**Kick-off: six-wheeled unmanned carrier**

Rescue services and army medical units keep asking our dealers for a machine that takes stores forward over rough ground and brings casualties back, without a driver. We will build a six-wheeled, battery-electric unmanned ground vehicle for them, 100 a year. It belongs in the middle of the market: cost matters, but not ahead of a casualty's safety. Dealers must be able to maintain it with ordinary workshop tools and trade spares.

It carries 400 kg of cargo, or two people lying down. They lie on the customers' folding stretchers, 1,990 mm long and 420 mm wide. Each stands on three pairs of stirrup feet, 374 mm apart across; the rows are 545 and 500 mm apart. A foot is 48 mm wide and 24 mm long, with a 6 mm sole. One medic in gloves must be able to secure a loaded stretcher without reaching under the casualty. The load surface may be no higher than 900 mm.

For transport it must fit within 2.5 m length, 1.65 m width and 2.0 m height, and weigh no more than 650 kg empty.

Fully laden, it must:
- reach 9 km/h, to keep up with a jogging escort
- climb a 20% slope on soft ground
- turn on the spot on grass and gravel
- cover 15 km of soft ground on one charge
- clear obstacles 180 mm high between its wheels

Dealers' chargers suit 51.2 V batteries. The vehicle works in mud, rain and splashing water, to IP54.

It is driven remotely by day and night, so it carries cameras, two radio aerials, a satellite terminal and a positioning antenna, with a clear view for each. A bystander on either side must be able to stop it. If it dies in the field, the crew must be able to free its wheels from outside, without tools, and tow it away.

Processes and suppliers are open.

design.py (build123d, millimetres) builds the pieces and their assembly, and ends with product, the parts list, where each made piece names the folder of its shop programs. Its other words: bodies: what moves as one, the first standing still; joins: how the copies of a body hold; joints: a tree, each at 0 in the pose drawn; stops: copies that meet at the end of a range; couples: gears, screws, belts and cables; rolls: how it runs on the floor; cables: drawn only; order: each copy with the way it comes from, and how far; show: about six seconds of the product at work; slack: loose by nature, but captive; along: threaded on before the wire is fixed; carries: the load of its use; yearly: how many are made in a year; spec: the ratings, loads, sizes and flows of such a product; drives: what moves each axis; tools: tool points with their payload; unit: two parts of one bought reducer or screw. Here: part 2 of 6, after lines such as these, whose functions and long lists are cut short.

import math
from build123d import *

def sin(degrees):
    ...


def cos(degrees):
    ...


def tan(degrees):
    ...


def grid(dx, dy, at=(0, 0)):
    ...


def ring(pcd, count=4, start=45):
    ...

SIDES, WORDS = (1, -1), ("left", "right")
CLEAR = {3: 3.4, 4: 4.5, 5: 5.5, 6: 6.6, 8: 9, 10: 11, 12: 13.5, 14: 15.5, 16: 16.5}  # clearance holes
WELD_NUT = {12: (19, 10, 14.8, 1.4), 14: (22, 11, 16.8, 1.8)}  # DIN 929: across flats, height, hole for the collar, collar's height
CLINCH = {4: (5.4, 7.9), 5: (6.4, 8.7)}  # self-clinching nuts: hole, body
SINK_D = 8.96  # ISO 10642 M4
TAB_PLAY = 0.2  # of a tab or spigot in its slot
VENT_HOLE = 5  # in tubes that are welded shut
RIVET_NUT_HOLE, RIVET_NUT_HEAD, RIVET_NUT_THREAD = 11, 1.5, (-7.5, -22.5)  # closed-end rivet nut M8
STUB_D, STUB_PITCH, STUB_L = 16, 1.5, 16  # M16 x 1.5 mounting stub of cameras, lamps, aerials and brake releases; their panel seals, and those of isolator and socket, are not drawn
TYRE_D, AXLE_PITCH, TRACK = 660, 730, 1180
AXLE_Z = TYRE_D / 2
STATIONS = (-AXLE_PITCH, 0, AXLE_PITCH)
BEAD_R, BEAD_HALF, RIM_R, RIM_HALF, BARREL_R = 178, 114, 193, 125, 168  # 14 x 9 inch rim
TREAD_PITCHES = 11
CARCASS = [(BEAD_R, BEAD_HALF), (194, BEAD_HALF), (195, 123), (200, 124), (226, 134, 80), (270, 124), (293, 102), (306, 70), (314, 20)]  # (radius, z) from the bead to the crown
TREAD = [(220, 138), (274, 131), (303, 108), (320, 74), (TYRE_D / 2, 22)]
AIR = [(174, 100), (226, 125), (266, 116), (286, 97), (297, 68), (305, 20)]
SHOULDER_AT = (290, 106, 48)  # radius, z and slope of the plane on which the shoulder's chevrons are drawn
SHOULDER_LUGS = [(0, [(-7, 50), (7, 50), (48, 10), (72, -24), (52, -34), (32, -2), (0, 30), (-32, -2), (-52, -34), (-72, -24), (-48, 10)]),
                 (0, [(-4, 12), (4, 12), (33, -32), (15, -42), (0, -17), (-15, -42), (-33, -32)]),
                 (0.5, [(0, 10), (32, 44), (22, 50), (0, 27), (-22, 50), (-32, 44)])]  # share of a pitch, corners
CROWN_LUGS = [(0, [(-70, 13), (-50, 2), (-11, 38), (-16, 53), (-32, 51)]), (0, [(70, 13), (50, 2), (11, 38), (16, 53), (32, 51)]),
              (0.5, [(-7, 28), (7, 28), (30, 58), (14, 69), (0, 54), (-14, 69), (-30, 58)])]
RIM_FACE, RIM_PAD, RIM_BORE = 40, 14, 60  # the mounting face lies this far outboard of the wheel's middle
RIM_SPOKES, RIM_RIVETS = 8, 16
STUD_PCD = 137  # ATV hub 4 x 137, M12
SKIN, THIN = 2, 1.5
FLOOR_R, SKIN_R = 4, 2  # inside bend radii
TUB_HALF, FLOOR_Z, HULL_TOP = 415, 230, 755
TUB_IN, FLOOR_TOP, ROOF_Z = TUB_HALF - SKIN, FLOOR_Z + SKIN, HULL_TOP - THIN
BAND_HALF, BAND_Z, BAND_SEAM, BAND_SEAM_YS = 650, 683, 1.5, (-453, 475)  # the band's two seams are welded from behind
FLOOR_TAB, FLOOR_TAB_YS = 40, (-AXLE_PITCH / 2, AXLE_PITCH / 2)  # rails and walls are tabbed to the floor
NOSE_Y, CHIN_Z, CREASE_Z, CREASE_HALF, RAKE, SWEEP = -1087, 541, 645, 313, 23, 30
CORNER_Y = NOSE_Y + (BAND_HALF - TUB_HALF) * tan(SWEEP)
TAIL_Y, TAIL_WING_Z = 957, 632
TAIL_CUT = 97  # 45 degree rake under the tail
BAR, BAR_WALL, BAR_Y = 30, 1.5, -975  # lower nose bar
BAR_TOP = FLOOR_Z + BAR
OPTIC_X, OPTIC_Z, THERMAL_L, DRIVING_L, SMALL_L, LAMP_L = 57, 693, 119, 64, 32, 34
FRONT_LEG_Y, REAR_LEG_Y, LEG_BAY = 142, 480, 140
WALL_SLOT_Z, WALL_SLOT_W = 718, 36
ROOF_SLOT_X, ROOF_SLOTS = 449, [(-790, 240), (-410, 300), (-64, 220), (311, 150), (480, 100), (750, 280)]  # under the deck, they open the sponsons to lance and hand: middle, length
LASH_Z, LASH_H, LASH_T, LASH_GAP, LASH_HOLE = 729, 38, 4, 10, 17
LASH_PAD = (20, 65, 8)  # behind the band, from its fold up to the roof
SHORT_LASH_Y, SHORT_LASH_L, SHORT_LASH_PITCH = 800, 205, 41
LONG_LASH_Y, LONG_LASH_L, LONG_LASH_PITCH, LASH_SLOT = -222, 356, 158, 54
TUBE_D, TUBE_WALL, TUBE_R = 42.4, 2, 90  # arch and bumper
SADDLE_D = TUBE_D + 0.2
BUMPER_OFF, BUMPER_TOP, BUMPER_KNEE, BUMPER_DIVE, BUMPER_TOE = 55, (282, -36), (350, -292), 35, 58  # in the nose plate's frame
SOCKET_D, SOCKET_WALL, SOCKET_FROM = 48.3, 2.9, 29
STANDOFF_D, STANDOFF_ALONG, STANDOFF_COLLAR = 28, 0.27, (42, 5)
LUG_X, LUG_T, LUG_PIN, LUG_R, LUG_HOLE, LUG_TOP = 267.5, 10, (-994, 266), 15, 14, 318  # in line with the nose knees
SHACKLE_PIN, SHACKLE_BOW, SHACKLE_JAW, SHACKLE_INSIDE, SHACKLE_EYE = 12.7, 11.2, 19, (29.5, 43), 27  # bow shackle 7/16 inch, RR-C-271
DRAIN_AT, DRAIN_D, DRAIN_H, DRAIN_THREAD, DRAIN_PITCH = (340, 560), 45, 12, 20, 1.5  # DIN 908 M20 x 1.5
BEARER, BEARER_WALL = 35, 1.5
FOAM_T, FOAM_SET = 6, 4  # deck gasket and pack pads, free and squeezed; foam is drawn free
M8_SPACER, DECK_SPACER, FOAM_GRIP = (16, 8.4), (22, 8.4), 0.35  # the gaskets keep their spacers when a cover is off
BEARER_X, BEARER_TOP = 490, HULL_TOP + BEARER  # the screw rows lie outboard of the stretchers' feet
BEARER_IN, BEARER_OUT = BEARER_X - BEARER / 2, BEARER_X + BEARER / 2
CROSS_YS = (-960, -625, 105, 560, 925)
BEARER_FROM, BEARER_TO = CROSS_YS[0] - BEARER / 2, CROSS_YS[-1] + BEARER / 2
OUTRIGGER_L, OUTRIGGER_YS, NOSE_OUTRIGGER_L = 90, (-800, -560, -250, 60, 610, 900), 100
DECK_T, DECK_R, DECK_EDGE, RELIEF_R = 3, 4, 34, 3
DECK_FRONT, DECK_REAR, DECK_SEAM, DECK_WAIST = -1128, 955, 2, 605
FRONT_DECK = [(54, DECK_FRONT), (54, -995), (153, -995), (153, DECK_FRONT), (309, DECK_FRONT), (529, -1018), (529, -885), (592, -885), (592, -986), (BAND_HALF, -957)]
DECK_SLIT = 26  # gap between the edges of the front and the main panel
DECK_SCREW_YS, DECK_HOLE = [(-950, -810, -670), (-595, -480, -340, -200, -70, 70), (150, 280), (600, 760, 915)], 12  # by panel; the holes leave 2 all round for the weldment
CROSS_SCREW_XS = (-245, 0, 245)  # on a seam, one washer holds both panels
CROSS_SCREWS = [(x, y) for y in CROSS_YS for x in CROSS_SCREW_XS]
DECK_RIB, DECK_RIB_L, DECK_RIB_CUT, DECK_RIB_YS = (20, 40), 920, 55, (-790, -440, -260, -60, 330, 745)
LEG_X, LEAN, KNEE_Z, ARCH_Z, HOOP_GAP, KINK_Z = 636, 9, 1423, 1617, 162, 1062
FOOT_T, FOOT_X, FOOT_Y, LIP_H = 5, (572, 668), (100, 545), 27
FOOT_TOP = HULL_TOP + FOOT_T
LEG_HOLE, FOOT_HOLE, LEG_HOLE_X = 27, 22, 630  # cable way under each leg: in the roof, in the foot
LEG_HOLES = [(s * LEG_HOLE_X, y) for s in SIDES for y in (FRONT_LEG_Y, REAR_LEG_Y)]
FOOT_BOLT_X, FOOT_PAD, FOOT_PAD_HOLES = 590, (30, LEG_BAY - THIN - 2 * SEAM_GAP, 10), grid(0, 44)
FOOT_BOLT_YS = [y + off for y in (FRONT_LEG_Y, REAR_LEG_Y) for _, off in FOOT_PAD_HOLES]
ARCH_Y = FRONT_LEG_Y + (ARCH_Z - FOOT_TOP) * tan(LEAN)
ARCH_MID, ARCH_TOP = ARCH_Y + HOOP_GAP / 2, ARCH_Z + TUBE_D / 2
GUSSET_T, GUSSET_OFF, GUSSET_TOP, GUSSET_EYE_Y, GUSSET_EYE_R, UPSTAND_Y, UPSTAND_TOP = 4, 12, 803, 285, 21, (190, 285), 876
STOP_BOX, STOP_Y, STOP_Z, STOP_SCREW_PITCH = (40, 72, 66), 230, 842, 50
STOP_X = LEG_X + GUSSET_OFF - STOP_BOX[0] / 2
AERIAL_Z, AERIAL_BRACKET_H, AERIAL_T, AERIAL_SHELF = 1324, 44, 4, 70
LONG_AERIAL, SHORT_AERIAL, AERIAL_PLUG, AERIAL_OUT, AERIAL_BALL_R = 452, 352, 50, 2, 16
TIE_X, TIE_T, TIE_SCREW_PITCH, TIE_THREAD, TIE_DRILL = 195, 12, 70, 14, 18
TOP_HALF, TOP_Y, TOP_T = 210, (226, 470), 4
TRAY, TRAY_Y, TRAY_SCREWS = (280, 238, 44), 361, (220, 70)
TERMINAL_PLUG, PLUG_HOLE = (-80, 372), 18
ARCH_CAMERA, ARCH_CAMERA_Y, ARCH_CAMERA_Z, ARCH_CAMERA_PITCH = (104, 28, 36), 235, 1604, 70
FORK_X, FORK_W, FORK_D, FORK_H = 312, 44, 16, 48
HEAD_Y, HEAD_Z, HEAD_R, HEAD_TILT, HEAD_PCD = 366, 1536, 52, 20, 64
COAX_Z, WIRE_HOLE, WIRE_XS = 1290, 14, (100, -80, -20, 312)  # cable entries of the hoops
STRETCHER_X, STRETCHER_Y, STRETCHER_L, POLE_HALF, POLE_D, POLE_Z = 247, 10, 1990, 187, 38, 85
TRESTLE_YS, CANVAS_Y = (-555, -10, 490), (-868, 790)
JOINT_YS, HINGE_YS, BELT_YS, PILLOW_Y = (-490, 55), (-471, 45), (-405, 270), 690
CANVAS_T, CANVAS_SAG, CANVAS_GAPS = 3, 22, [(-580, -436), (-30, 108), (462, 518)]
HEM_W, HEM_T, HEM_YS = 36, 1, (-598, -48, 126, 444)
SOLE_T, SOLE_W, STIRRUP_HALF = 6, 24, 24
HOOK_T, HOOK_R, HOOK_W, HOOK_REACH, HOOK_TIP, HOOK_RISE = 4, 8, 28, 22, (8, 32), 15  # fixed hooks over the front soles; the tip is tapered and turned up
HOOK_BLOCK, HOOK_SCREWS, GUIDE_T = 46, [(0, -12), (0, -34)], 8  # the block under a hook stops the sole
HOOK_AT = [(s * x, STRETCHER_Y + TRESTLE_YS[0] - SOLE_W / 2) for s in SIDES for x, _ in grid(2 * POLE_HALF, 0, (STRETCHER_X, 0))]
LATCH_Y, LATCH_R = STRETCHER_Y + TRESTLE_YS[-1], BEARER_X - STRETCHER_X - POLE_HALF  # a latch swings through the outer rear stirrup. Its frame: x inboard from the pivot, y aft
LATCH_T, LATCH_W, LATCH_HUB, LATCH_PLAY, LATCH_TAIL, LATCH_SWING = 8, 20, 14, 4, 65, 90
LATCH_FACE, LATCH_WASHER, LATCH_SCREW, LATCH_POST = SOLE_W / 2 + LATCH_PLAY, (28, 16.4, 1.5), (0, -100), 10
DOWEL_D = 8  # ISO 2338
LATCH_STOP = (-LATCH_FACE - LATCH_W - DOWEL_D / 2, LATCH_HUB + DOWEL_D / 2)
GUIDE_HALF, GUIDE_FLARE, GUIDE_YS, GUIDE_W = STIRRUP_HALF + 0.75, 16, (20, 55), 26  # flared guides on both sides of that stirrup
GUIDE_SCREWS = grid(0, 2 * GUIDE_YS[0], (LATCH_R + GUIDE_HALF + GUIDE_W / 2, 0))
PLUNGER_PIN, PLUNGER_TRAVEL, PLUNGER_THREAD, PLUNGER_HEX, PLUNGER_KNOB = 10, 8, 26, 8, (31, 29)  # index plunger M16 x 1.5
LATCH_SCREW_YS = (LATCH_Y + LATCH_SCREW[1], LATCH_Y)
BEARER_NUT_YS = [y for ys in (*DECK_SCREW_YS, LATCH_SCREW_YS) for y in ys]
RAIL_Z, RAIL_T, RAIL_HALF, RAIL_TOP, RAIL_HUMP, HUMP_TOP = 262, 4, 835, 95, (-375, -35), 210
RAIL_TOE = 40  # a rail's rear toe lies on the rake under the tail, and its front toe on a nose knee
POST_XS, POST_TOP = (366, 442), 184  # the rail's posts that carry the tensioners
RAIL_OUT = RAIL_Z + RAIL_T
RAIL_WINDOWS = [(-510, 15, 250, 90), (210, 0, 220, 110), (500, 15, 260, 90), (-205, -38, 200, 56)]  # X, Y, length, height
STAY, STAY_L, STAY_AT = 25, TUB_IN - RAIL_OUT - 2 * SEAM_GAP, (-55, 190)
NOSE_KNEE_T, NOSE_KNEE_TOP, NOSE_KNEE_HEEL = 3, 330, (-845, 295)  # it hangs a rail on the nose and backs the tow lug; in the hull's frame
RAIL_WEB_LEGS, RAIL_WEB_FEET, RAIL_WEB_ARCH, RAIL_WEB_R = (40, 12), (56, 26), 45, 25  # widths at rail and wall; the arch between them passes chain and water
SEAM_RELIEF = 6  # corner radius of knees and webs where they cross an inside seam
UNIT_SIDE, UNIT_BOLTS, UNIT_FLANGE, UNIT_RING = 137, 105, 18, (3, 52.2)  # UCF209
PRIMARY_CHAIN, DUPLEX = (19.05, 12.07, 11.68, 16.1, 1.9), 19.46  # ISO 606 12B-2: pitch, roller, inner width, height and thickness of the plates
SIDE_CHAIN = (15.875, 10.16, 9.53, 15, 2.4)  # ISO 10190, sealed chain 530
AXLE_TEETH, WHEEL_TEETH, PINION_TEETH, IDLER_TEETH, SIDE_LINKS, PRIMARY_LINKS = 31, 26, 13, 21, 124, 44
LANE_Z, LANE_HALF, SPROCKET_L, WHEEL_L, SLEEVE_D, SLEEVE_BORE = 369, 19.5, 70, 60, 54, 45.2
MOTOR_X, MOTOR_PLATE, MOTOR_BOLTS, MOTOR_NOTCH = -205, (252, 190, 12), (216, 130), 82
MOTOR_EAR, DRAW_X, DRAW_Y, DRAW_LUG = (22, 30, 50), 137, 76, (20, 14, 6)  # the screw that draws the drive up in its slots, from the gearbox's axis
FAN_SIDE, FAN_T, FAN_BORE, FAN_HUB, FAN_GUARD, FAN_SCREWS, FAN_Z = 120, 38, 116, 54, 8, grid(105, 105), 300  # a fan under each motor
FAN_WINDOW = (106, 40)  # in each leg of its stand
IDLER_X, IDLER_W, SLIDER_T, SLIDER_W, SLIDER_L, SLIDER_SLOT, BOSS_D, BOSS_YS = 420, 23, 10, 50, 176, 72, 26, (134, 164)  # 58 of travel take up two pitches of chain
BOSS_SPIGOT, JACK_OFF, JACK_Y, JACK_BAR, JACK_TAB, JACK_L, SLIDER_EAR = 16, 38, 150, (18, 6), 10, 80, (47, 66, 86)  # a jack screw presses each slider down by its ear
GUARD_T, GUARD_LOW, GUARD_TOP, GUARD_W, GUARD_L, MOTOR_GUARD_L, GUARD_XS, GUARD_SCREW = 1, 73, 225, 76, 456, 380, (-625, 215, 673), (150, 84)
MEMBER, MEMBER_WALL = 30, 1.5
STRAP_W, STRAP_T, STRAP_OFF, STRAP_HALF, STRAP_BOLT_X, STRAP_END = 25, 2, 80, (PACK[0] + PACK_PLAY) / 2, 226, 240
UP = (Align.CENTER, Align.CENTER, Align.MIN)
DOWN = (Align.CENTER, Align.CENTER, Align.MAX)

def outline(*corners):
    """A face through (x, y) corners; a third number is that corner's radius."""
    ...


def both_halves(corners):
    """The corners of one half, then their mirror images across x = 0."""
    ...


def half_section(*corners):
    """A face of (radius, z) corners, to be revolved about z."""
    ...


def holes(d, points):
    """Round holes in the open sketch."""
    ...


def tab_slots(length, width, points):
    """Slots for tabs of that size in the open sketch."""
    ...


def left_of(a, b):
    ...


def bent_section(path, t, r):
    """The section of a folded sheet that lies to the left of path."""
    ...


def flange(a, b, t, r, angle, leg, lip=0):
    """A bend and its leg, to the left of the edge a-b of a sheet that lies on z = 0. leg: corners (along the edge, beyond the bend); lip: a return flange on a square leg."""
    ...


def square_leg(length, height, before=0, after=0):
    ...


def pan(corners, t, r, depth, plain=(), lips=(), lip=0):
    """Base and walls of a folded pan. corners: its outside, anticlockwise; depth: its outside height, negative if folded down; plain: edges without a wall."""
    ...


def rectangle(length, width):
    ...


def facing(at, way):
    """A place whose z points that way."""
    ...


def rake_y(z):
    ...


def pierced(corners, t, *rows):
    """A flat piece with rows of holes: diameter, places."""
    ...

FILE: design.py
def make_roof():
    with BuildPart() as roof:
        with BuildSketch():
            add(outline(*both_halves([(TUB_HALF, NOSE_Y), (BAND_HALF, CORNER_Y), (BAND_HALF, TAIL_Y + SKIN)])))
            with Locations((0, (CROSS_YS[0] + CROSS_YS[-1]) / 2)):  # the hatch
                Rectangle(2 * TUB_IN, CROSS_YS[-1] - CROSS_YS[0] - BEARER, mode=Mode.SUBTRACT)
            for y, length in ROOF_SLOTS:
                with Locations(*grid(2 * ROOF_SLOT_X, 0, (0, y))):
                    SlotOverall(length, WALL_SLOT_W, rotation=90, mode=Mode.SUBTRACT)
            holes(LEG_HOLE, LEG_HOLES)
            holes(WIRE_HOLE, grid(2 * STOP_X, 0, (0, STOP_Y)))
            holes(CLEAR[10], [(s * FOOT_BOLT_X, y) for s in SIDES for y in FOOT_BOLT_YS])
        extrude(amount=THIN)
    return roof.part


def make_foot_pad():
    with BuildPart() as pad:
        with BuildSketch():
            RectangleRounded(*FOOT_PAD[:2], 3)
            holes(10, FOOT_PAD_HOLES)
        extrude(amount=FOOT_PAD[2])
    return pad.part


def box_tube(size, wall, length, nuts=(), vent=False):
    """Square tube along x, with holes for rivet nuts in its top wall, or a vent in its rear wall."""
    with BuildPart() as tube:
        with BuildSketch(Plane.YZ):
            RectangleRounded(size, size, 2 * wall)
            RectangleRounded(size - 2 * wall, size - 2 * wall, wall, mode=Mode.SUBTRACT)
        extrude(amount=length / 2, both=True)
        for x in nuts:
            with Locations((x, 0, size / 2)):
                Hole(RIVET_NUT_HOLE / 2, 2 * wall)
        if vent:
            with Locations(facing((0, size / 2, 0), (0, 1, 0))):
                Hole(VENT_HOLE / 2, 2 * wall)
    return tube.part


BEARER_NUTS = [y - (BEARER_FROM + BEARER_TO) / 2 for y in sorted(BEARER_NUT_YS)]


def make_nose_bar():
    return box_tube(BAR, BAR_WALL, 2 * TUB_IN, vent=True)


def make_long_bearer():
    return box_tube(BEARER, BEARER_WALL, BEARER_TO - BEARER_FROM, BEARER_NUTS)


def make_cross_bearer():
    return box_tube(BEARER, BEARER_WALL, 2 * BEARER_IN, CROSS_SCREW_XS)


def make_outrigger():
    return box_tube(BEARER, BEARER_WALL, OUTRIGGER_L)


def make_nose_outrigger():
    return box_tube(BEARER, BEARER_WALL, NOSE_OUTRIGGER_L)


def make_tube_plug():
    """Its ribs grip the tube below z = 0."""
    inside = BEARER - 2 * BEARER_WALL
    with BuildPart() as plug:
        with BuildSketch():
            RectangleRounded(BEARER, BEARER, 2 * BEARER_WALL)
        extrude(amount=4)
        fillet(plug.edges().group_by(Axis.Z)[-1], 1.6)
        Box(inside - 2.4, inside - 2.4, 13, align=DOWN)
        with BuildSketch(*[Plane.XY.offset(-z) for z in (3, 6, 9, 12)]):
            RectangleRounded(inside, inside, BEARER_WALL)
        extrude(amount=0.9)
        Box(inside - 5.6, inside - 5.6, 13, align=DOWN, mode=Mode.SUBTRACT)
    return plug.part


def make_lashing_pad():
    top = ROOF_Z - LASH_Z
    return pierced(both_halves([(LASH_PAD[0] / 2, top - LASH_PAD[1], 3), (LASH_PAD[0] / 2, top)]), LASH_PAD[2], (8, [(0, 0)]))


def make_short_lashing_rail():
    with BuildPart() as rail:
        with BuildSketch():
            RectangleRounded(SHORT_LASH_L, LASH_H, 14)
            holes(LASH_HOLE, [(k * SHORT_LASH_PITCH, 0) for k in (-1, 0, 1)])
            holes(CLEAR[8], grid(4 * SHORT_LASH_PITCH, 0))
        extrude(amount=LASH_T)
    return rail.part


def make_long_lashing_rail():
    with BuildPart() as rail:
        with BuildSketch():
            RectangleRounded(LONG_LASH_L, LASH_H, 14)
            with Locations(*grid(LONG_LASH_PITCH, 0)):
                SlotOverall(LASH_SLOT, LASH_HOLE, mode=Mode.SUBTRACT)
            holes(CLEAR[8], [(k * LONG_LASH_PITCH, 0) for k in (-1, 0, 1)])
        extrude(amount=LASH_T)
    return rail.part


def bent_tube(points):
    with BuildPart() as tube:
        with BuildLine() as path:
            FilletPolyline(*points, radius=TUBE_R)
        with BuildSketch(Plane(origin=points[0], z_dir=Vector(points[1]) - Vector(points[0]))):
            Circle(TUBE_D / 2)
            Circle(TUBE_D / 2 - TUBE_WALL, mode=Mode.SUBTRACT)
        sweep(path=path.wire())
    return tube.part


BUMPER_LEG = Vector(BUMPER_KNEE) - Vector(BUMPER_TOP)
BUMPER_WAY = BUMPER_LEG.normalized() * cos(BUMPER_DIVE) - Vector(0, 0, sin(BUMPER_DIVE))
BUMPER_PATH = both_halves([tuple(Vector(BUMPER_KNEE) + BUMPER_WAY * BUMPER_TOE), (*BUMPER_KNEE, 0), (*BUMPER_TOP, 0)])
SOCKET_L = (BUMPER_OFF - SKIN) / sin(BUMPER_DIVE) - SOCKET_FROM
STANDOFF_L = BUMPER_OFF - SKIN - 17


def make_bumper():
    return bent_tube(BUMPER_PATH)


def make_bumper_socket():
    with BuildPart() as socket:
        with BuildSketch():
            Circle(SOCKET_D / 2)
            Circle(SOCKET_D / 2 - SOCKET_WALL, mode=Mode.SUBTRACT)
        extrude(amount=2 * SOCKET_L)
        split(bisect_by=Plane(origin=(0, 0, SOCKET_L), z_dir=(-cos(BUMPER_DIVE), 0, sin(BUMPER_DIVE))), keep=Keep.BOTTOM)
    return socket.part


def make_bumper_standoff():
    with BuildPart() as post:
        Cylinder(STANDOFF_D / 2, STANDOFF_L, align=UP)
        with Locations((0, 0, BUMPER_OFF - SKIN)):
            Cylinder(SADDLE_D / 2, 2 * STANDOFF_D, rotation=(0, 90, 0), mode=Mode.SUBTRACT)
    return post.part


def make_standoff_collar():
    with BuildPart() as collar:
        with BuildSketch():
            Circle(STANDOFF_COLLAR[0] / 2)
            holes(STANDOFF_D + TAB_PLAY, [(0, 0)])
        extrude(amount=STANDOFF_COLLAR[1])
    return collar.part


def make_tow_lug():
    """Drawn about the shackle's pin; it bears on nose plate and nose bar."""
    bar, foot, head = BAR_Y - LUG_PIN[0], FLOOR_Z + 2 * BAR_WALL - LUG_PIN[1], BAR_TOP - LUG_PIN[1]
    top, low = [(rake_y(z) - SKIN / cos(RAKE) - LUG_PIN[0], z - LUG_PIN[1]) for z in (LUG_TOP, BAR_TOP + 4)]
    with BuildPart() as lug:
        with BuildSketch():
            add(outline(top, (-LUG_R, top[1] - 12, 8), (-LUG_R, -9, 12), (bar, foot), (bar, head), low))
            holes(LUG_HOLE, [(0, 0)])
        extrude(amount=LUG_T)
    return lug.part


def make_shackle():
    """It hangs from its pin along x."""
    eye, mean = (SHACKLE_JAW + SHACKLE_BOW) / 2, (SHACKLE_INSIDE[0] + SHACKLE_BOW) / 2
    with BuildPart() as bow:
        with Locations(Pos(0, 0, (SHACKLE_INSIDE[0] - SHACKLE_PIN) / 2 - SHACKLE_INSIDE[1]) * Rot(90, 0, 0)):
            Torus(mean, SHACKLE_BOW / 2)
        Box(SHACKLE_JAW + 1, 20, 60, mode=Mode.SUBTRACT)
        for s in SIDES:
            with Locations((s * (eye + 0.5), 0, -8)):
                Cylinder(4.8, 15, align=DOWN)
            with Locations((s * eye, 0, 0)):
                Cylinder(SHACKLE_EYE / 2, SHACKLE_BOW, rotation=(0, 90, 0))
        Cylinder(SHACKLE_PIN / 2, 4 * eye, rotation=(0, 90, 0), mode=Mode.SUBTRACT)
    return bow.part


def make_shackle_pin():
    r, half = SHACKLE_PIN / 2, SHACKLE_JAW / 2 + SHACKLE_BOW
    with BuildPart() as pin:
        revolve(half_section((0, -half - 2), (r - 1, -half - 2), (r, -half - 1), (r, half), (9, half), (9, half + 3.5), (0, half + 3.5)), Axis.Z)
        with Locations((0, 0, half + 9.5)):
            Cylinder(8, 5, rotation=(90, 0, 0))
            Cylinder(2.5, 5, rotation=(90, 0, 0), mode=Mode.SUBTRACT)
    return pin.part


# ---- Deck
def deck_panel(corners, plain, screw_ys, fittings=()):
    base, edges = pan(corners, DECK_T, DECK_R, -DECK_EDGE, plain)
    with BuildPart() as panel:
        with BuildSketch():
            add(base)
            holes(DECK_HOLE, [(s * BEARER_X, y) for s in SIDES for y in screw_ys] + CROSS_SCREWS)
            if fittings:
                holes(CLEAR[6], fittings)
        extrude(amount=DECK_T)
        add(edges)
    return panel.part


def make_front_deck():
    return deck_panel(both_halves([*FRONT_DECK, (BAND_HALF, CROSS_YS[1] - DECK_SEAM / 2)]), (1, 6, 7, 10, 13, 14, 19), DECK_SCREW_YS[0])  # the outer side of each corner notch has no fold


def make_main_deck():
    front = CROSS_YS[1] + DECK_SEAM / 2
    with BuildPart() as panel:
        add(deck_panel(both_halves([(BAND_HALF, front), (BAND_HALF, CROSS_YS[2] - DECK_SEAM / 2)]), (1, 3), DECK_SCREW_YS[1], [(x, y + off) for x, y in HOOK_AT for _, off in HOOK_SCREWS]))
        with Locations(*grid(2 * BAND_HALF, 0, (0, front))):
            Box(2 * DECK_SLIT, 2 * DECK_SLIT, 2 * DECK_EDGE, mode=Mode.SUBTRACT)
    return panel.part


def make_arch_deck():
    guides = [(s * (BEARER_X - x), LATCH_Y + y) for s in SIDES for x, y in GUIDE_SCREWS]
    return deck_panel(both_halves([(DECK_WAIST, CROSS_YS[2] + DECK_SEAM / 2), (DECK_WAIST, CROSS_YS[3] - DECK_SEAM / 2)]), (1, 3), DECK_SCREW_YS[2] + LATCH_SCREW_YS, guides)


def make_rear_deck():
    return deck_panel(both_halves([(BAND_HALF, CROSS_YS[3] + DECK_SEAM / 2), (BAND_HALF, DECK_REAR)]), (3,), DECK_SCREW_YS[3])


def make_deck_rib():
    with BuildPart() as rib:
        with BuildSketch(Plane.YZ):
            add(outline((0, 0), (DECK_RIB[0], 0), (DECK_RIB[0], DECK_T), (DECK_T, DECK_T), (DECK_T, DECK_RIB[1]), (0, DECK_RIB[1])))
        extrude(amount=DECK_RIB_L / 2, both=True)
        for s in SIDES:
            split(bisect_by=Plane(origin=(s * DECK_RIB_L / 2, 0, 0), z_dir=(s * cos(DECK_RIB_CUT), 0, sin(DECK_RIB_CUT))), keep=Keep.BOTTOM)
    return rib.part


def make_deck_gasket():
    with BuildPart() as gasket:
        with BuildSketch():
            add(outline(*both_halves([(BEARER_OUT, BEARER_FROM), (BEARER_OUT, BEARER_TO)])))
            for a, b in zip(CROSS_YS, CROSS_YS[1:]):
                with Locations((0, (a + b) / 2)):
                    RectangleRounded(2 * BEARER_IN, b - a - BEARER, 3, mode=Mode.SUBTRACT)
            with Locations(*[(s * (BEARER_OUT + OUTRIGGER_L / 2), y) for s in SIDES for y in OUTRIGGER_YS]):
                Rectangle(OUTRIGGER_L, BEARER - 5)
            with Locations((0, BEARER_FROM - NOSE_OUTRIGGER_L / 2)):
                Rectangle(BEARER - 5, NOSE_OUTRIGGER_L)
            holes(DECK_SPACER[0] - FOAM_GRIP, [(s * BEARER_X, y) for s in SIDES for y in BEARER_NUT_YS] + CROSS_SCREWS)
        extrude(amount=FOAM_T)
    return gasket.part


# ---- Arch
def leg_y(z):
    return FRONT_LEG_Y + (z - FOOT_TOP) * tan(LEAN)


KINK_Y = leg_y(KINK_Z) + HOOP_GAP
SPLAY = math.degrees(math.atan2(REAR_LEG_Y - KINK_Y, KINK_Z - FOOT_TOP))
SHOULDER = [(LEG_X, leg_y(KNEE_Z), KNEE_Z - FOOT_TOP), (LEG_X - (ARCH_Z - KNEE_Z), ARCH_Y, ARCH_Z - FOOT_TOP)]
FRONT_HEEL, REAR_HEEL = (TUBE_D / 2 * sin(a) for a in (LEAN, SPLAY))  # the legs are bent this much longer, then faced level
FRONT_HOOP_PATH = both_halves([(LEG_X, leg_y(FOOT_TOP - FRONT_HEEL - 1), -FRONT_HEEL - 1), *SHOULDER])

REAR_HOOP_PATH = both_halves([(LEG_X, REAR_LEG_Y + (REAR_HEEL + 1) * tan(SPLAY), -REAR_HEEL - 1), (LEG_X, KINK_Y, KINK_Z - FOOT_TOP), *[(x, y + HOOP_GAP, z) for x, y, z in SHOULDER]])
FRONT_HOOP_HOLES = [((x, ARCH_Y + s * TUBE_D / 2, ARCH_Z - FOOT_TOP), (0, s, 0)) for x, s in zip(WIRE_XS, (1, 1, -1, 1))]
REAR_HOOP_HOLES = [(tuple(Vector(s * LEG_X, leg_y(COAX_Z) + HOOP_GAP, COAX_Z - FOOT_TOP) + Vector(0, -cos(LEAN), sin(LEAN)) * TUBE_D / 2), (0, -cos(LEAN), sin(LEAN))) for s in SIDES]


def hoop(path, entries):
    with BuildPart() as tube:
        add(bent_tube(path))
        split(bisect_by=Plane.XY)
        with Locations(*[facing(*entry) for entry in entries]):
            Hole(WIRE_HOLE / 2, 4 * TUBE_WALL)
    return tube.part


def make_front_hoop():
    return hoop(FRONT_HOOP_PATH, FRONT_HOOP_HOLES)


def make_rear_hoop():
    return hoop(REAR_HOOP_PATH, REAR_HOOP_HOLES)


def arch_foot(side):
    edge = side * (FOOT_X[1] - 2 * FOOT_T)
    with BuildPart() as foot:
        with BuildSketch():
            add(outline((side * FOOT_X[0], FOOT_Y[0], 8), (edge, FOOT_Y[0]), (edge, FOOT_Y[1]), (side * FOOT_X[0], FOOT_Y[1], 8)))
            holes(CLEAR[10], [(side * FOOT_BOLT_X, y) for y in FOOT_BOLT_YS])
            holes(FOOT_HOLE, LEG_HOLES)
            holes(WIRE_HOLE, [(side * STOP_X, STOP_Y)])
        extrude(amount=FOOT_T)
        add(flange(*[(edge, y) for y in FOOT_Y][::-side], FOOT_T, FOOT_T, -90, square_leg(FOOT_Y[1] - FOOT_Y[0], LIP_H - 2 * FOOT_T)))
    return foot.part


def make_left_arch_foot():
    return arch_foot(1)


def make_right_arch_foot():
    return arch_foot(-1)


def make_arch_gusset():
    chord = math.sqrt((TUBE_D / 2) ** 2 - GUSSET_OFF ** 2)
    front = [(leg_y(z) + chord / cos(LEAN), z) for z in (GUSSET_TOP, FOOT_TOP)]
    rear = [(REAR_LEG_Y - (z - FOOT_TOP) * tan(SPLAY) - chord / cos(SPLAY), z) for z in (FOOT_TOP, GUSSET_TOP)]
    with BuildPart() as gusset:
        with BuildSketch():
            add(outline(*front, *rear, (UPSTAND_Y[1], GUSSET_TOP, 4), (UPSTAND_Y[1], UPSTAND_TOP, 8), (UPSTAND_Y[0], UPSTAND_TOP, 8), (UPSTAND_Y[0], GUSSET_TOP, 4)))
            holes(2 * GUSSET_EYE_R, [(GUSSET_EYE_Y, FOOT_TOP)])
            holes(CLEAR[4], grid(STOP_SCREW_PITCH, 0, (STOP_Y, STOP_Z)))
        extrude(amount=GUSSET_T)
    return gusset.part


def make_arch_tie():
    with BuildPart() as tie:
        with BuildSketch():
            add(outline(*both_halves([(HOOP_GAP / 2 - 13, -TUBE_D / 2), (HOOP_GAP / 2 - 13, TUBE_D / 2)])))
            holes(SADDLE_D, grid(HOOP_GAP, 0))
        extrude(amount=TIE_T)
        with Locations(*[facing((x, TUBE_D / 2, TIE_T / 2), (0, 1, 0)) for x, _ in grid(TIE_SCREW_PITCH, 0)]):
            Hole(3, TIE_THREAD)
            Hole(2.5, TIE_DRILL)
    return tie.part


def make_aerial_bracket():
    """Lies on the inner side of both hoops; its shelf is folded out between them."""
    back, half, shelf = 2 * AERIAL_T, HOOP_GAP / 2 + 8, AERIAL_SHELF / 2
    with BuildPart() as bracket:
        with BuildSketch():
            add(outline(*both_halves([(shelf, back), (shelf, back + 5, 1.5), (shelf + 5, back + 5, 1.5), (shelf + 5, 0), (half, 0, 4), (half, AERIAL_BRACKET_H, 4)])))
            with Locations((-42, AERIAL_BRACKET_H / 2 + 5)):
                SlotOverall(30, 11, mode=Mode.SUBTRACT)
        extrude(amount=AERIAL_T)
        add(flange((shelf, back), (-shelf, back), AERIAL_T, AERIAL_T, 90, [(0, 0), (AERIAL_SHELF, 0), (AERIAL_SHELF, 40, 10), (0, 40, 10)]))
        with Locations(facing((0, 0, AERIAL_T + TUBE_D / 2 + AERIAL_OUT), (0, -1, 0))):
            Hole(CLEAR[STUB_D] / 2, AERIAL_T)
    return bracket.part


TRAY_SCREW_AT = grid(*TRAY_SCREWS, (0, ARCH_MID))
TIE_SCREW_AT = grid(2 * TIE_X, TIE_SCREW_PITCH, (0, ARCH_MID))
CAMERA_SCREW_AT = [(x, HEAD_Y + y) for x, y in ring(HEAD_PCD, 3, 90)] + grid(ARCH_CAMERA_PITCH, 0, (0, ARCH_CAMERA_Y))


def make_top_plate():
    with BuildPart() as plate:
        with BuildSketch():
            add(outline(*both_halves([(TOP_HALF, y, 6) for y in TOP_Y])))
            holes(CLEAR[6], TRAY_SCREW_AT + TIE_SCREW_AT)
            holes(PLUG_HOLE, [TERMINAL_PLUG])
        extrude(amount=TOP_T)
        with Locations(*[(x, y, TOP_T) for x, y in CAMERA_SCREW_AT]):
            CounterSinkHole(CLEAR[4] / 2, SINK_D / 2, counter_sink_angle=90)
    return plate.part


def make_terminal_tray():
    base, walls = pan(rectangle(*TRAY[:2]), SKIN, SKIN_R, TRAY[2])
    with BuildPart() as tray:
        with BuildSketch():
            add(base)
            holes(CLEAR[6], [(x, y - TRAY_Y) for x, y in TRAY_SCREW_AT])
            holes(PLUG_HOLE, [(TERMINAL_PLUG[0], TERMINAL_PLUG[1] - TRAY_Y)])
        extrude(amount=SKIN)
        add(walls)
    return tray.part


def make_satellite_terminal():
    with BuildPart() as terminal:
        with BuildSketch():
            RectangleRounded(TRAY[0] - 6, TRAY[1] - 6, 6)
        extrude(amount=TRAY[2] + 1)
        chamfer(terminal.edges().group_by(Axis.Z)[0], 4)
        with Locations(*[(x, y - TRAY_Y) for x, y in TRAY_SCREW_AT]):
            Hole(3, 14)
        with Locations((TERMINAL_PLUG[0], TERMINAL_PLUG[1] - TRAY_Y)):
            Cylinder(7, 8, align=DOWN)  # sealed plug
    return terminal.part


def make_antenna_fork():
    with BuildPart() as fork:
        extrude(Plane.XZ * bent_section(both_halves([(-FORK_W / 2, FORK_H), (-FORK_W / 2, 0)]), SKIN, SKIN_R), FORK_D / 2, both=True)
        with Locations(facing((0, 0, FORK_H - 8), (1, 0, 0))):
            Hole(CLEAR[4] / 2, FORK_W)
    return fork.part


def make_position_antenna():
    with BuildPart() as puck:
        Box(FORK_W - 2 * SKIN, 30, 18)
        with BuildSketch(Plane.XY.offset(8.5)):
            RectangleRounded(FORK_W + 2, 38, 8)
        extrude(amount=9)
        fillet(puck.edges().group_by(Axis.Z)[-1], 4)
        with Locations(*[facing((s * (FORK_W / 2 - SKIN), 0, 0), (s, 0, 0)) for s in SIDES]):
            Hole(2, 9)
        with Locations(facing((0, 15, 0), (0, 1, 0))):
            Cylinder(4, 8, align=UP)  # SMA plug
    return puck.part


def make_arch_camera():
    with BuildPart() as camera:
        Box(*ARCH_CAMERA)
        fillet(camera.edges().filter_by(Axis.Z), 3)
        rise = ARCH_TOP - ARCH_CAMERA_Z
        with Locations(*[(x, 0, rise) for x, _ in grid(ARCH_CAMERA_PITCH, 0)]):
            Cylinder(5, rise, align=DOWN)
            Hole(2, 11)
        with Locations(facing((0, -ARCH_CAMERA[1] / 2, 0), (0, -1, 0))):
            CounterSinkHole(4, 7, 8)
        with Locations(facing((WIRE_XS[2], ARCH_CAMERA[1] / 2, ARCH_Z - ARCH_CAMERA_Z), (0, 1, 0))):
            Cylinder(4, 4, align=UP)
    return camera.part


def stub():
    """The threaded stub behind z = 0, through which the lead is plugged."""
    revolve(half_section((0, 0), (STUB_D / 2, 0), (STUB_D / 2, 1 - STUB_L), (STUB_D / 2 - 1, -STUB_L), (0, -STUB_L)), Axis.Z)


def aerial(length, tip_r, tip_h):
    with BuildPart() as rod:
        revolve(half_section((0, 0), (14, 0), (14, 22), (10.5, 26), (10.5, 112), (7.5, 118), (7.5, length - tip_h), (tip_r, length - tip_h + tip_r - 7), (tip_r, length, 3), (0, length)), Axis.Z)
        stub()
        revolve(half_section((0, -STUB_L), (6.5, -STUB_L), (6.5, 10 - AERIAL_PLUG), (4, -AERIAL_PLUG), (0, -AERIAL_PLUG)), Axis.Z)
    return rod.part


def make_long_aerial():
    """With a ball on its tip, and the clamp and knob by which it is laid down."""
    with BuildPart() as rod:
        add(aerial(LONG_AERIAL - AERIAL_BALL_R, 9.5, 20))
        with Locations((0, 0, LONG_AERIAL - AERIAL_BALL_R)):
            Sphere(AERIAL_BALL_R)
        Box(30, 34, 38, align=UP)
        with Locations(facing((0, 0, 20), (1, 0, 0))):
            Cylinder(7, 26, align=UP)
        with BuildSketch(Plane(origin=(26, 0, 20), z_dir=(1, 0, 0))):
            Circle(16)
            holes(10, ring(35, 5))
        extrude(amount=10)
    return rod.part


def make_short_aerial():
    return aerial(SHORT_AERIAL, 9.5, 26)


def make_camera_base():
    """Pendant base of the pan-tilt head, about the ball's middle."""
    top = ARCH_TOP - HEAD_Z
    with BuildPart() as base:
        revolve(half_section((37.1, 42), (59, 42), (61, 58), (42, 59), (42, top), (0, top), (0, 56.1), (40.1, 56.1), (40.1, 49.9), (37.1, 49.9)), Axis.Z)
        with Locations(*[(x, y, top) for x, y in ring(HEAD_PCD, 3, 90)]):
            Hole(2, 11)
        with Locations(facing((40, 0, ARCH_Z - HEAD_Z), (1, 0, 0))):
            Cylinder(7, 14, align=UP)
    return base.part


def make_camera_yoke():
    with BuildPart() as yoke:
        revolve(half_section((0, -24), (50, -24), (57, -8, 30), (58, 41.6), (37, 41.6), (37, 50), (40, 50), (40, 56), (0, 56)), Axis.Z)
        with BuildSketch(Plane.YZ):
            add(outline(*both_halves([(18, -24, 16), (46, 30, 10), (62, 32), (62, 60)])))
        extrude(amount=62, both=True, mode=Mode.INTERSECT)
        Sphere(HEAD_R + 0.5, rotation=(0, 90, 0), mode=Mode.SUBTRACT)
        Cylinder(8.05, 2 * HEAD_R + 6.2, rotation=(0, 90, 0), mode=Mode.SUBTRACT)
    return yoke.part


def make_camera_ball():
    """It looks along z and tilts about x."""
    with BuildPart() as ball:
        Sphere(HEAD_R, rotation=(0, 0, 90))
        revolve(half_section((0, 33), (32, 33), (32, 37), (60, 37), (60, 60), (0, 60)), Axis.Z, mode=Mode.SUBTRACT)
        Cylinder(8, 2 * HEAD_R + 6, rotation=(0, 90, 0))
    return ball.part


def make_camera_face():
    with BuildPart() as face:
        revolve(half_section((0, 0), (32, 0), (32, 6), (29, 6), (27, 3), (17, 3), (16, 8), (13, 8), (11, 4), (0, 6)), Axis.Z)
        with Locations(*ring(45, 4)):
            Cylinder(3.5, 5, align=UP)
    return face.part


def make_camera_ring():
    with BuildPart() as trim:
        revolve(half_section((32, 0), (36.4, 0), (34, 2.5), (32, 2.5)), Axis.Z)
    return trim.part


def make_stop_box():
    """Stop station; it is screwed to a wall at either x face."""
    with BuildPart() as box:
        Box(*STOP_BOX)
        fillet(box.edges().filter_by(Axis.X), 5)
        with Locations((0, 0, STOP_BOX[2] / 2)):
            Cylinder(14.75, 11, align=UP)
        with Locations((0, 0, -STOP_BOX[2] / 2)):
            Cylinder(8, 10, align=DOWN)
        with Locations(*[facing((x, y, 0), (x, 0, 0)) for x, y in grid(STOP_BOX[0], STOP_SCREW_PITCH)]):
            Hole(2, 10)
    return box.part


def make_stop_button():
    with BuildPart() as head:
        revolve(half_section((0, 0), (9, 0), (9, 7), (19, 7, 1.5), (19, 22, 8), (0, 22)), Axis.Z)
    return head.part


# ---- Cameras and lamps; each looks along z
def make_thermal_camera():
    with BuildPart() as camera:
        Box(62, 62, 48, align=UP)
        fillet(camera.edges().filter_by(Axis.Z), 8)
        revolve(half_section((0, 48), (27, 48), (30, 70), (35, 76), (35, 98), (33, 99), (33, 104), (35, 105), (35, THERMAL_L + 3), (32, THERMAL_L + 3), (32, THERMAL_L), (0, THERMAL_L)), Axis.Z)
        stub()
    return camera.part


def make_driving_camera():
    with BuildPart() as camera:
        Box(70, 70, DRIVING_L + 1, align=UP)
        fillet(camera.edges().filter_by(Axis.Z), 8)
        with Locations((0, 0, DRIVING_L)):
            Cylinder(29, 5, align=UP)
            Cylinder(25, 5, align=UP, mode=Mode.SUBTRACT)
            with Locations(*grid(55, 55)):
                Cylinder(3, 3, align=UP)
        stub()
    return camera.part


def make_small_camera():
    with BuildPart() as camera:
        revolve(half_section((0, 0), (24, 0), (28, 6), (28, SMALL_L + 6, 1.5), (23, SMALL_L + 6), (20, SMALL_L + 2), (20, SMALL_L), (0, SMALL_L)), Axis.Z)
        stub()
    return camera.part


def make_lens(d):
    with BuildPart() as lens:
        revolve(half_section((0, 0), (d / 2, 0), (d / 2, 2, 0.5), (0, 2)), Axis.Z)
    return lens.part


def make_lamp():
    with BuildPart() as lamp:
        Box(44, 32, LAMP_L + 2, align=UP)
        fillet(lamp.edges().filter_by(Axis.Z), 9)
        with Locations((0, 0, LAMP_L)):
            Box(26, 24, 2, align=UP, mode=Mode.SUBTRACT)
        stub()
    return lamp.part


def make_lamp_lens():
    with BuildPart() as lens:
        Box(26, 24, 2, align=UP)
        with Locations(*[(x, y, 2) for x, y in grid(12, 11.5)]):
            Cone(5.5, 3, 2, align=UP)
    return lens.part


# ---- Wheels; z points outward from the wheel's middle plane
def tyre_section(corners):
    """A section that is alike on both sides of z = 0."""
    return outline(*corners, *[(r, -z, *rest) for r, z, *rest in reversed(corners)])


def make_tyre():
    with BuildPart() as envelope:
        revolve(Plane.XZ * tyre_section(TREAD), Axis.Z)
    shoulder = Plane(origin=(SHOULDER_AT[0], 0, SHOULDER_AT[1]), x_dir=(0, 1, 0), z_dir=(cos(SHOULDER_AT[2]), 0, sin(SHOULDER_AT[2])))
    crown = Plane.YZ.offset(TYRE_D / 2)
    skin = envelope.part.rotate(Axis.Z, 180)
    lugs = []
    for plane, step, corners in [*[(shoulder, *lug) for lug in SHOULDER_LUGS], *[(crown, *lug) for lug in CROWN_LUGS]]:
        lug = (Solid.extrude(plane.offset(-42) * outline(*corners), plane.z_dir * 80) & skin).solid()
        lugs += [lug.mirror(half).rotate(Axis.Z, (k + step + stagger) * 360 / TREAD_PITCHES) for k in range(TREAD_PITCHES) for half, stagger in ((Plane.XZ, 0.25), (Plane.XY, 0.75))]
    with BuildPart() as tyre:
        with BuildSketch(Plane.XZ):
            add(tyre_section(CARCASS))
            add(tyre_section(AIR), mode=Mode.SUBTRACT)
        revolve(axis=Axis.Z)
        add(lugs, clean=False)
    return tyre.part


def make_rim():
    seat = RIM_FACE + RIM_PAD
    with BuildPart() as rim:
        with BuildSketch(Plane.XY.offset(RIM_FACE)):
            Circle(STUD_PCD / 2 + 14)
            for k in range(RIM_SPOKES):
                for s in SIDES:
                    turn = k * 360 / RIM_SPOKES
                    root, tip = Vector(74, 0).rotate(Axis.Z, turn + 4 * s), Vector(BARREL_R + 4, 0).rotate(Axis.Z, turn + 35 * s)
                    across = left_of(tuple(root), tuple(tip))
                    add(outline(*[tuple(p)[:2] for p in (root + across * 6, root - across * 6, tip - across * 4, tip + across * 4)]))
            with PolarLocations(0, 4):
                add(outline((42, 0, 3), (72, -21, 3), (72, 21, 3)), mode=Mode.SUBTRACT)
        extrude(amount=40)
        revolve(half_section((RIM_BORE / 2 + 1, RIM_FACE), (RIM_BORE / 2, RIM_FACE + 1), (RIM_BORE / 2, 66), (45, 66), (110, 74), (BARREL_R + 1, 64), (BARREL_R + 1, 46), (100, 52), (80, RIM_FACE)), Axis.Z, mode=Mode.INTERSECT)
        revolve(half_section((BARREL_R + 3, RIM_HALF), (RIM_R, RIM_HALF, 3), (RIM_R, BEAD_HALF), (BEAD_R, BEAD_HALF), (BEAD_R, 94), (BARREL_R + 5, 86), (BARREL_R + 5, 28), (157, 14), (157, -50), (BEAD_R, -90), (BEAD_R, -BEAD_HALF),
                             (RIM_R, -BEAD_HALF), (RIM_R, -121), (172, -121), (172, -91), (152, -52), (152, 17), (BARREL_R, 31), (BARREL_R, RIM_HALF - 6)), Axis.Z)
        with Locations(*[(x, y, seat) for x, y in ring(STUD_PCD)]):
            Cylinder(13.5, 30, align=UP, mode=Mode.SUBTRACT)
            Hole(CLEAR[12] / 2, RIM_PAD + 1)
    return rim.part


def make_rim_rivets():
    with BuildPart() as rivets:
        with Locations(*ring(RIM_R + BARREL_R + 1, RIM_RIVETS, 10)):
            Cone(4, 2.5, 3, align=UP)
    return rivets.part


def make_hub_cap():
    r = RIM_BORE / 2
    with BuildPart() as cap:
        revolve(half_section((r - 3, -12), (r - 1, -12), (r, -11), (r, 0), (r + 3, 0), (r + 3, 3), (25, 20), (19, 20), (18, 18.5), (0, 18.5), (0, 16), (22, 16), (r - 3, 4)), Axis.Z)
    return cap.part


# ---- Stretchers, standing on z = 0
def make_stretcher_pole():
    """Along z; its folding joints are drawn as rigid sleeves."""
    with BuildPart() as pole:
        Cylinder(POLE_D / 2, STRETCHER_L - 8)
        with Locations(*[(0, 0, y) for y in JOINT_YS]):
            Cylinder(POLE_D / 2 + 2, 96)
        with BuildSketch(*[Plane.XY.offset(y) for y in HINGE_YS]):
            RectangleRounded(POLE_D + 10, POLE_D + 14, 5)
        extrude(amount=13, both=True)
        Cylinder(POLE_D / 2 - 2, STRETCHER_L, mode=Mode.SUBTRACT)
    return pole.part


def make_stretcher_grip():
    r = POLE_D / 2
    with BuildPart() as grip:
        revolve(half_section((0, 0), (r, 0), (r, -40), (r + 3, -40), (r + 4, -34), (r + 3, -30), (r + 3.5, 4, 6), (0, 4)), Axis.Z)
    return grip.part


def make_stretcher_trestle():
    """Two stirrup feet and the hinged spreader between them, drawn upright in x and y."""
    with BuildPart() as trestle:
        with BuildSketch():
            with Locations(*grid(2 * POLE_HALF, 0)):
                add(outline(*both_halves([(STIRRUP_HALF, 0, 4), (STIRRUP_HALF, 52, 4), (12, 56), (12, POLE_Z - 12)])))
                add(outline(*both_halves([(18, SOLE_T, 2), (18, 46, 2)])), mode=Mode.SUBTRACT)
            holes(POLE_D, grid(2 * POLE_HALF, 0, (0, POLE_Z)))
        extrude(amount=SOLE_W / 2, both=True)
        with BuildSketch():
            add(outline(*both_halves([(10, 16), (POLE_HALF - 22, 26), (POLE_HALF - 22, 46), (10, 38)])))
        extrude(amount=5, both=True)
        with Locations((0, 27), *grid(2 * POLE_HALF - 80, 0, (0, 36))):
            Box(34, 30, 18)
            Cylinder(6, 28)
    return trestle.part


def slung_section(inner, t, sag):
    """Cloth round both poles and across between them."""
    top = POLE_Z + inner + t
    with BuildSketch(Plane.XZ) as section:
        with BuildLine():
            ThreePointArc((-POLE_HALF, top - 0.3), (0, top - sag), (POLE_HALF, top - 0.3))
            ThreePointArc((-POLE_HALF, top - t - 0.3), (0, top - sag - t), (POLE_HALF, top - t - 0.3))
            for s in SIDES:
                Line((s * POLE_HALF, top - 0.3), (s * POLE_HALF, top - t - 0.3))
        make_face()
        with Locations(*grid(2 * POLE_HALF, 0, (0, POLE_Z))):
            Circle(inner + t)
            Circle(inner, mode=Mode.SUBTRACT)
    return section.sketch


def make_stretcher_canvas():
    with BuildPart() as canvas:
        extrude(Pos(0, CANVAS_Y[0]) * slung_section(POLE_D / 2, CANVAS_T, CANVAS_SAG), CANVAS_Y[1] - CANVAS_Y[0], dir=(0, 1, 0))
        for start, end in CANVAS_GAPS:
            with Locations(*[(s * POLE_HALF, (start + end) / 2, POLE_Z) for s in SIDES]):
                Box(70, end - start, 70, mode=Mode.SUBTRACT)
        with BuildSketch(*[Plane.XZ.offset(-y) for y in HEM_YS]):
            with Locations(*grid(2 * POLE_HALF, 0, (0, POLE_Z))):
                Circle(POLE_D / 2 + CANVAS_T + HEM_T)
                Circle(POLE_D / 2 + HEM_T, mode=Mode.SUBTRACT)
        extrude(amount=HEM_W / 2, both=True)
    return canvas.part


def make_stretcher_belt():
    inner = POLE_D / 2 + CANVAS_T + 0.1
    with BuildPart() as belt:
        extrude(slung_section(inner, 2, 8), 25, both=True)
        with Locations(*[(s * (POLE_HALF + inner + 3.5), 0, POLE_Z) for s in SIDES]):
            Box(5, 30, 46)  # buckles
    return belt.part


def make_stretcher_pillow():
    top = POLE_Z + POLE_D / 2 + CANVAS_T
    with BuildPart() as pillow:
        with BuildSketch(Plane.YZ):
            add(outline((-90, top - 30), (90, top - 30), (90, top + 34, 16), (-90, top + 12, 14)))
        extrude(amount=POLE_HALF - 12, both=True)
        with BuildSketch(Plane.XZ):
            with BuildLine():
                ThreePointArc((-POLE_HALF, top - 0.3), (0, top - CANVAS_SAG), (POLE_HALF, top - 0.3))
                Polyline((POLE_HALF, top - 0.3), (POLE_HALF, 0), (-POLE_HALF, 0), (-POLE_HALF, top - 0.3))
            make_face()
        extrude(amount=100, both=True, mode=Mode.SUBTRACT)
    return pillow.part


# ---- Stretcher mounts. A stretcher is pushed forward under two hooks, and held there by one latch at the deck's edge
def make_hook_block():
    return pierced(both_halves([(HOOK_W / 2, -HOOK_BLOCK, 4), (HOOK_W / 2, 0, 2)]), GUIDE_T, (CLEAR[6], HOOK_SCREWS))


def make_stretcher_hook():
    taper = (HOOK_W - HOOK_TIP[0]) / 2
    with BuildPart() as hook:
        add(pierced(both_halves([(HOOK_W / 2, -HOOK_BLOCK, 4), (HOOK_W / 2, HOOK_REACH)]), HOOK_T, (CLEAR[6], HOOK_SCREWS)))
        add(flange((-HOOK_W / 2, HOOK_REACH), (HOOK_W / 2, HOOK_REACH), HOOK_T, HOOK_R, HOOK_RISE, [(0, 0), (HOOK_W, 0), (HOOK_W - taper, HOOK_TIP[1], 3), (taper, HOOK_TIP[1], 3)]))
    return hook.part


def flared_edge(side):
    """The edge of a guide beside the outer rear stirrup, from front to rear."""
    near, far = (LATCH_R + side * (GUIDE_HALF + flare) for flare in (0, GUIDE_FLARE))
    return [(far, -GUIDE_YS[1], 5), (near, -GUIDE_YS[0], 20), (near, GUIDE_YS[0], 20), (far, GUIDE_YS[1], 5)]


def make_foot_guide():
    back = LATCH_R + GUIDE_HALF + GUIDE_W
    return pierced([*flared_edge(1), (back, GUIDE_YS[1], 4), (back, -GUIDE_YS[1], 4)], GUIDE_T, (CLEAR[6], GUIDE_SCREWS))


def make_latch_base():
    """The outer guide, with a hole for the plunger at each end of the latch's swing."""
    edge, out, front = flared_edge(-1), -LATCH_TAIL - LATCH_HUB, LATCH_SCREW[1] - LATCH_HUB
    corners = [(edge[0][0], front, 10), *edge, (-LATCH_HUB, GUIDE_YS[1], 10), (out, LATCH_HUB, 10), (out, -LATCH_HUB, 10), (-LATCH_HUB, front, 10)]
    return pierced(corners, GUIDE_T, (CLEAR[8], [(0, 0), LATCH_SCREW]), (PLUNGER_PIN + 0.5, [(-LATCH_TAIL, 0), (0, -LATCH_TAIL)]), (DOWEL_D, [LATCH_STOP]))


def make_stretcher_latch():
    """Its arm stands behind the stirrup, its tongue lies over the sole, and its tail carries the plunger."""
    back, near, far, tail = LATCH_FACE + LATCH_W, LATCH_R - LATCH_W / 2, LATCH_R + LATCH_W / 2, -LATCH_TAIL - LATCH_HUB
    corners = [(tail, -LATCH_HUB, 12), (LATCH_HUB, -LATCH_HUB, 12), (LATCH_HUB + 6, LATCH_FACE, 6), (near, LATCH_FACE, 4), (near, -SOLE_W / 2, 8), (far, -SOLE_W / 2, 8), (far, back, 20),
               (4, back, 4), (-LATCH_HUB, LATCH_HUB, 6), (tail, LATCH_HUB, 12)]
    return pierced(corners, LATCH_T, (M8_SPACER[0] + 0.3, [(0, 0)]), (STUB_D, [(-LATCH_TAIL, 0)]))


def make_plunger_body():
    with BuildPart() as body:
        Cylinder(STUB_D / 2, PLUNGER_THREAD, align=DOWN)
        chamfer(body.edges().group_by(Axis.Z)[0], 0.9)
        extrude(hexagon(19), PLUNGER_HEX)
        Hole(PLUNGER_PIN / 2 + 0.03)
        Cylinder(PLUNGER_PIN / 2 + 1.1, PLUNGER_TRAVEL + 2, align=DOWN, mode=Mode.SUBTRACT)  # room for the pin's collar
    return body.part


def make_plunger_pin():
    r, tip, knob, top = PLUNGER_PIN / 2, -PLUNGER_THREAD - PLUNGER_TRAVEL, PLUNGER_KNOB[0] / 2, PLUNGER_HEX + PLUNGER_KNOB[1]
    with BuildPart() as pin:
        revolve(half_section((0, tip), (r - 0.8, tip), (r, tip + 0.8), (r, PLUNGER_HEX), (9.5, PLUNGER_HEX), (9.5, top - 19, 8), (knob, top - 12, 3), (knob, top, 9), (0, top)), Axis.Z)
        with Locations((0, 0, -PLUNGER_TRAVEL)):
            Cylinder(r + 1, 2, align=DOWN)
    return pin.part


# ---- Chassis inside the tub
GUARD_SCREWS = [p for x in (*GUARD_XS, MOTOR_X) for p in grid(2 * GUARD_SCREW[0], 0, (x, GUARD_SCREW[1]))]
BOSS_AT = [(s * IDLER_X, y) for s in (-1, 1) for y in BOSS_YS]
JACK_AT = [(s * (IDLER_X - JACK_OFF), JACK_Y + JACK_BAR[1] / 2) for s in (-1, 1)]


def pitch_radius(pitch, teeth):
    return pitch / 2 / sin(180 / teeth)


def chain_path(pitch, wheels):
    """A chain round wheels (x, y, teeth, 1 or -1 as it wraps them): its length in pitches, its pins, and the angle of a tooth gap of each wheel. The first wheel has a gap on top."""
    radii = [sense * pitch_radius(pitch, teeth) for _, _, teeth, sense in wheels]
    spans = [(Vector(b[:2]) - Vector(a[:2]), p - q) for a, b, p, q in zip(wheels, wheels[1:] + wheels[:1], radii, radii[1:] + radii[:1])]
    headings = [math.degrees(math.atan2(span.Y, span.X) + math.asin(step / span.length)) for span, step in spans]
    length, pins, gaps, s = 0, [], [], (180 - headings[-1]) * wheels[0][2] / 360 % 1
    for k, (x, y, teeth, sense) in enumerate(wheels):
        wrap = sense * (headings[k] - headings[k - 1]) % 360 * teeth / 360
        run = math.sqrt(spans[k][0].length ** 2 - spans[k][1] ** 2) / pitch
        gaps.append(headings[k - 1] + sense * (s * 360 / teeth - 90))
        while s < wrap + run:
            heading, ahead = headings[k - 1] + sense * min(s, wrap) * 360 / teeth, max(s - wrap, 0) * pitch
            pins.append(Vector(x + radii[k] * sin(heading) + ahead * cos(heading), y - radii[k] * cos(heading) + ahead * sin(heading)))
            s += 1
        s, length = s - wrap - run, length + wrap + run
    return length, pins, gaps


def taut(pitch, wheels, links, short, long):
    """The setting between short and long at which a chain of so many links is taut."""
    for _ in range(40):
        middle = (short + long) / 2
        short, long = (middle, long) if chain_path(pitch, wheels(middle))[0] < links else (short, middle)
    return middle


def side_wheels(idler_y):
    return [(0, 0, AXLE_TEETH, 1), (AXLE_PITCH, 0, AXLE_TEETH, 1), (IDLER_X, idler_y, IDLER_TEETH, -1)]


def primary_wheels(motor_y):
    return [(0, 0, WHEEL_TEETH, 1), (MOTOR_X, motor_y, PINION_TEETH, 1)]


IDLER_Y, MOTOR_Y = taut(SIDE_CHAIN[0], side_wheels, SIDE_LINKS, 100, 20), taut(PRIMARY_CHAIN[0], primary_wheels, PRIMARY_LINKS, 40, 160)
_, SIDE_PINS, (_, END_TURN, IDLER_TURN) = chain_path(SIDE_CHAIN[0], side_wheels(IDLER_Y))
_, PRIMARY_PINS, (_, PINION_TURN) = chain_path(PRIMARY_CHAIN[0], primary_wheels(MOTOR_Y))

def make_bearing_rail():
    low, notch, near, far = FLOOR_TOP - AXLE_Z, MOTOR_Y - MOTOR_NOTCH, *POST_XS
    fold = TAIL_Y - TAIL_CUT - SKIN * tan(45 / 2)
    toe, toe_y = fold + RAIL_TOE, low + RAIL_TOE
    end = [(-RAIL_HALF, RAIL_TOP, 4), (-RAIL_HALF, toe_y + toe - RAIL_HALF, 30), (-toe, toe_y, 2), (-fold, low, FLOOR_R)]
    with BuildPart() as rail:
        with BuildSketch():
            add(outline(*both_halves(end), (far, RAIL_TOP, 10), (far, POST_TOP, 12), (near, POST_TOP, 12), (near, RAIL_TOP, 10),
                        (RAIL_HUMP[1], RAIL_TOP, 10), (RAIL_HUMP[1], HUMP_TOP, 4), (MOTOR_X + MOTOR_NOTCH, HUMP_TOP, 10), (MOTOR_X + MOTOR_NOTCH, notch, 15), (MOTOR_X - MOTOR_NOTCH, notch, 15),
                        (MOTOR_X - MOTOR_NOTCH, HUMP_TOP, 10), (RAIL_HUMP[0], HUMP_TOP, 12), (-far, POST_TOP, 12), (-far, RAIL_TOP, 10)))
            with Locations(*[(x, low) for x in FLOOR_TAB_YS]):
                Rectangle(FLOOR_TAB, 2 * SKIN)
            with Locations(*[(x, 0) for x in STATIONS]):
                holes(SLEEVE_D + 40, [(0, 0)])
                holes(WELD_NUT[14][2], grid(UNIT_BOLTS, UNIT_BOLTS))
            holes(WELD_NUT[12][2], grid(*MOTOR_BOLTS, (MOTOR_X, MOTOR_Y)))
            tab_slots(JACK_TAB, JACK_BAR[1], JACK_AT)
            tab_slots(JACK_TAB, DRAW_LUG[2], [(MOTOR_X + DRAW_X, MOTOR_Y + DRAW_Y + DRAW_LUG[2] / 2)])
            holes(CLEAR[12], BOSS_AT)
            holes(4, GUARD_SCREWS)
            holes(30, grid(2 * DRAIN_AT[1], 0, (0, low)))  # limber holes
            for x, y, length, height in RAIL_WINDOWS:
                with Locations((x, y)):
                    RectangleRounded(length, height, 25, mode=Mode.SUBTRACT)
        extrude(amount=RAIL_T)
    return rail.part


def make_nose_knee():
    """Lapped on the rail's outer face, and welded to floor, nose bar and nose plate; x runs aft, y is the height above the ground."""
    heel, bar = NOSE_KNEE_HEEL[0], BAR_Y + BAR
    with BuildPart() as knee:
        with BuildSketch():
            add(outline((heel, FLOOR_TOP), (*NOSE_KNEE_HEEL, 4), (rake_y(NOSE_KNEE_TOP), NOSE_KNEE_TOP, 3), (rake_y(BAR_TOP), BAR_TOP, 2), (bar, BAR_TOP), (bar, FLOOR_TOP, SEAM_RELIEF)))
        extrude(amount=NOSE_KNEE_T)
    return knee.part


def make_rail_web():
    """It stands on the floor and ties the rail to the wall over the chain; x points out from the rail."""
    low = FLOOR_TOP - AXLE_Z
    arch = [(RAIL_WEB_FEET[0], low), (RAIL_WEB_LEGS[0], RAIL_WEB_ARCH, RAIL_WEB_R), (STAY_L - RAIL_WEB_LEGS[1], RAIL_WEB_ARCH, RAIL_WEB_R), (STAY_L - RAIL_WEB_FEET[1], low)]
    with BuildPart() as web:
        with BuildSketch():
            add(outline((0, low, SEAM_RELIEF), *arch, (STAY_L, low), (STAY_L, RAIL_TOP), (0, RAIL_TOP)))
        extrude(amount=SKIN)
    return web.part


def make_jack_bar():
    """Tabbed into rail and wall; y runs outward from the jack screw."""
    start, end = RAIL_OUT - LANE_Z, TUB_IN - LANE_Z
    corners = [(JACK_TAB / 2, start - RAIL_T), (JACK_TAB / 2, start), (JACK_BAR[0] / 2, start), (JACK_BAR[0] / 2, end), (JACK_TAB / 2, end), (JACK_TAB / 2, end + SKIN)]
    return pierced(both_halves(corners), JACK_BAR[1], (8, [(0, 0)]))


def make_draw_lug():
    """Tabbed into the rail; y runs inward from the rail's face."""
    corners = [(JACK_TAB / 2, -RAIL_T), (JACK_TAB / 2, 0), (DRAW_LUG[0] / 2, 0), (DRAW_LUG[0] / 2, DRAW_LUG[1], 4)]
    return pierced(both_halves(corners), DRAW_LUG[2], (CLEAR[6], [(0, MOTOR_PLATE[2] / 2)]))


def make_fan_stand():
    """It bridges the keel; its top lies on z = 0."""
    half = FAN_SIDE / 2 + 8
    with BuildPart() as stand:
        extrude(Plane.XZ * bent_section(both_halves([(half, FLOOR_TOP - FAN_Z), (half, 0)]), THIN, SKIN_R), half, both=True)
        Hole(FAN_BORE / 2 - 1)
        with Locations(*FAN_SCREWS):
            Hole(CLINCH[4][0] / 2)
        with BuildSketch(Plane.YZ):
            with Locations((0, (FLOOR_TOP - FAN_Z) / 2)):
                RectangleRounded(*FAN_WINDOW, 10)
        extrude(amount=half, both=True, mode=Mode.SUBTRACT)
    return stand.part


def make_rail_stay():
    return box_tube(STAY, MEMBER_WALL, STAY_L, vent=True)


def make_pack_member():
    return box_tube(MEMBER, MEMBER_WALL, 2 * RAIL_Z, (-STRAP_BOLT_X, STRAP_BOLT_X))
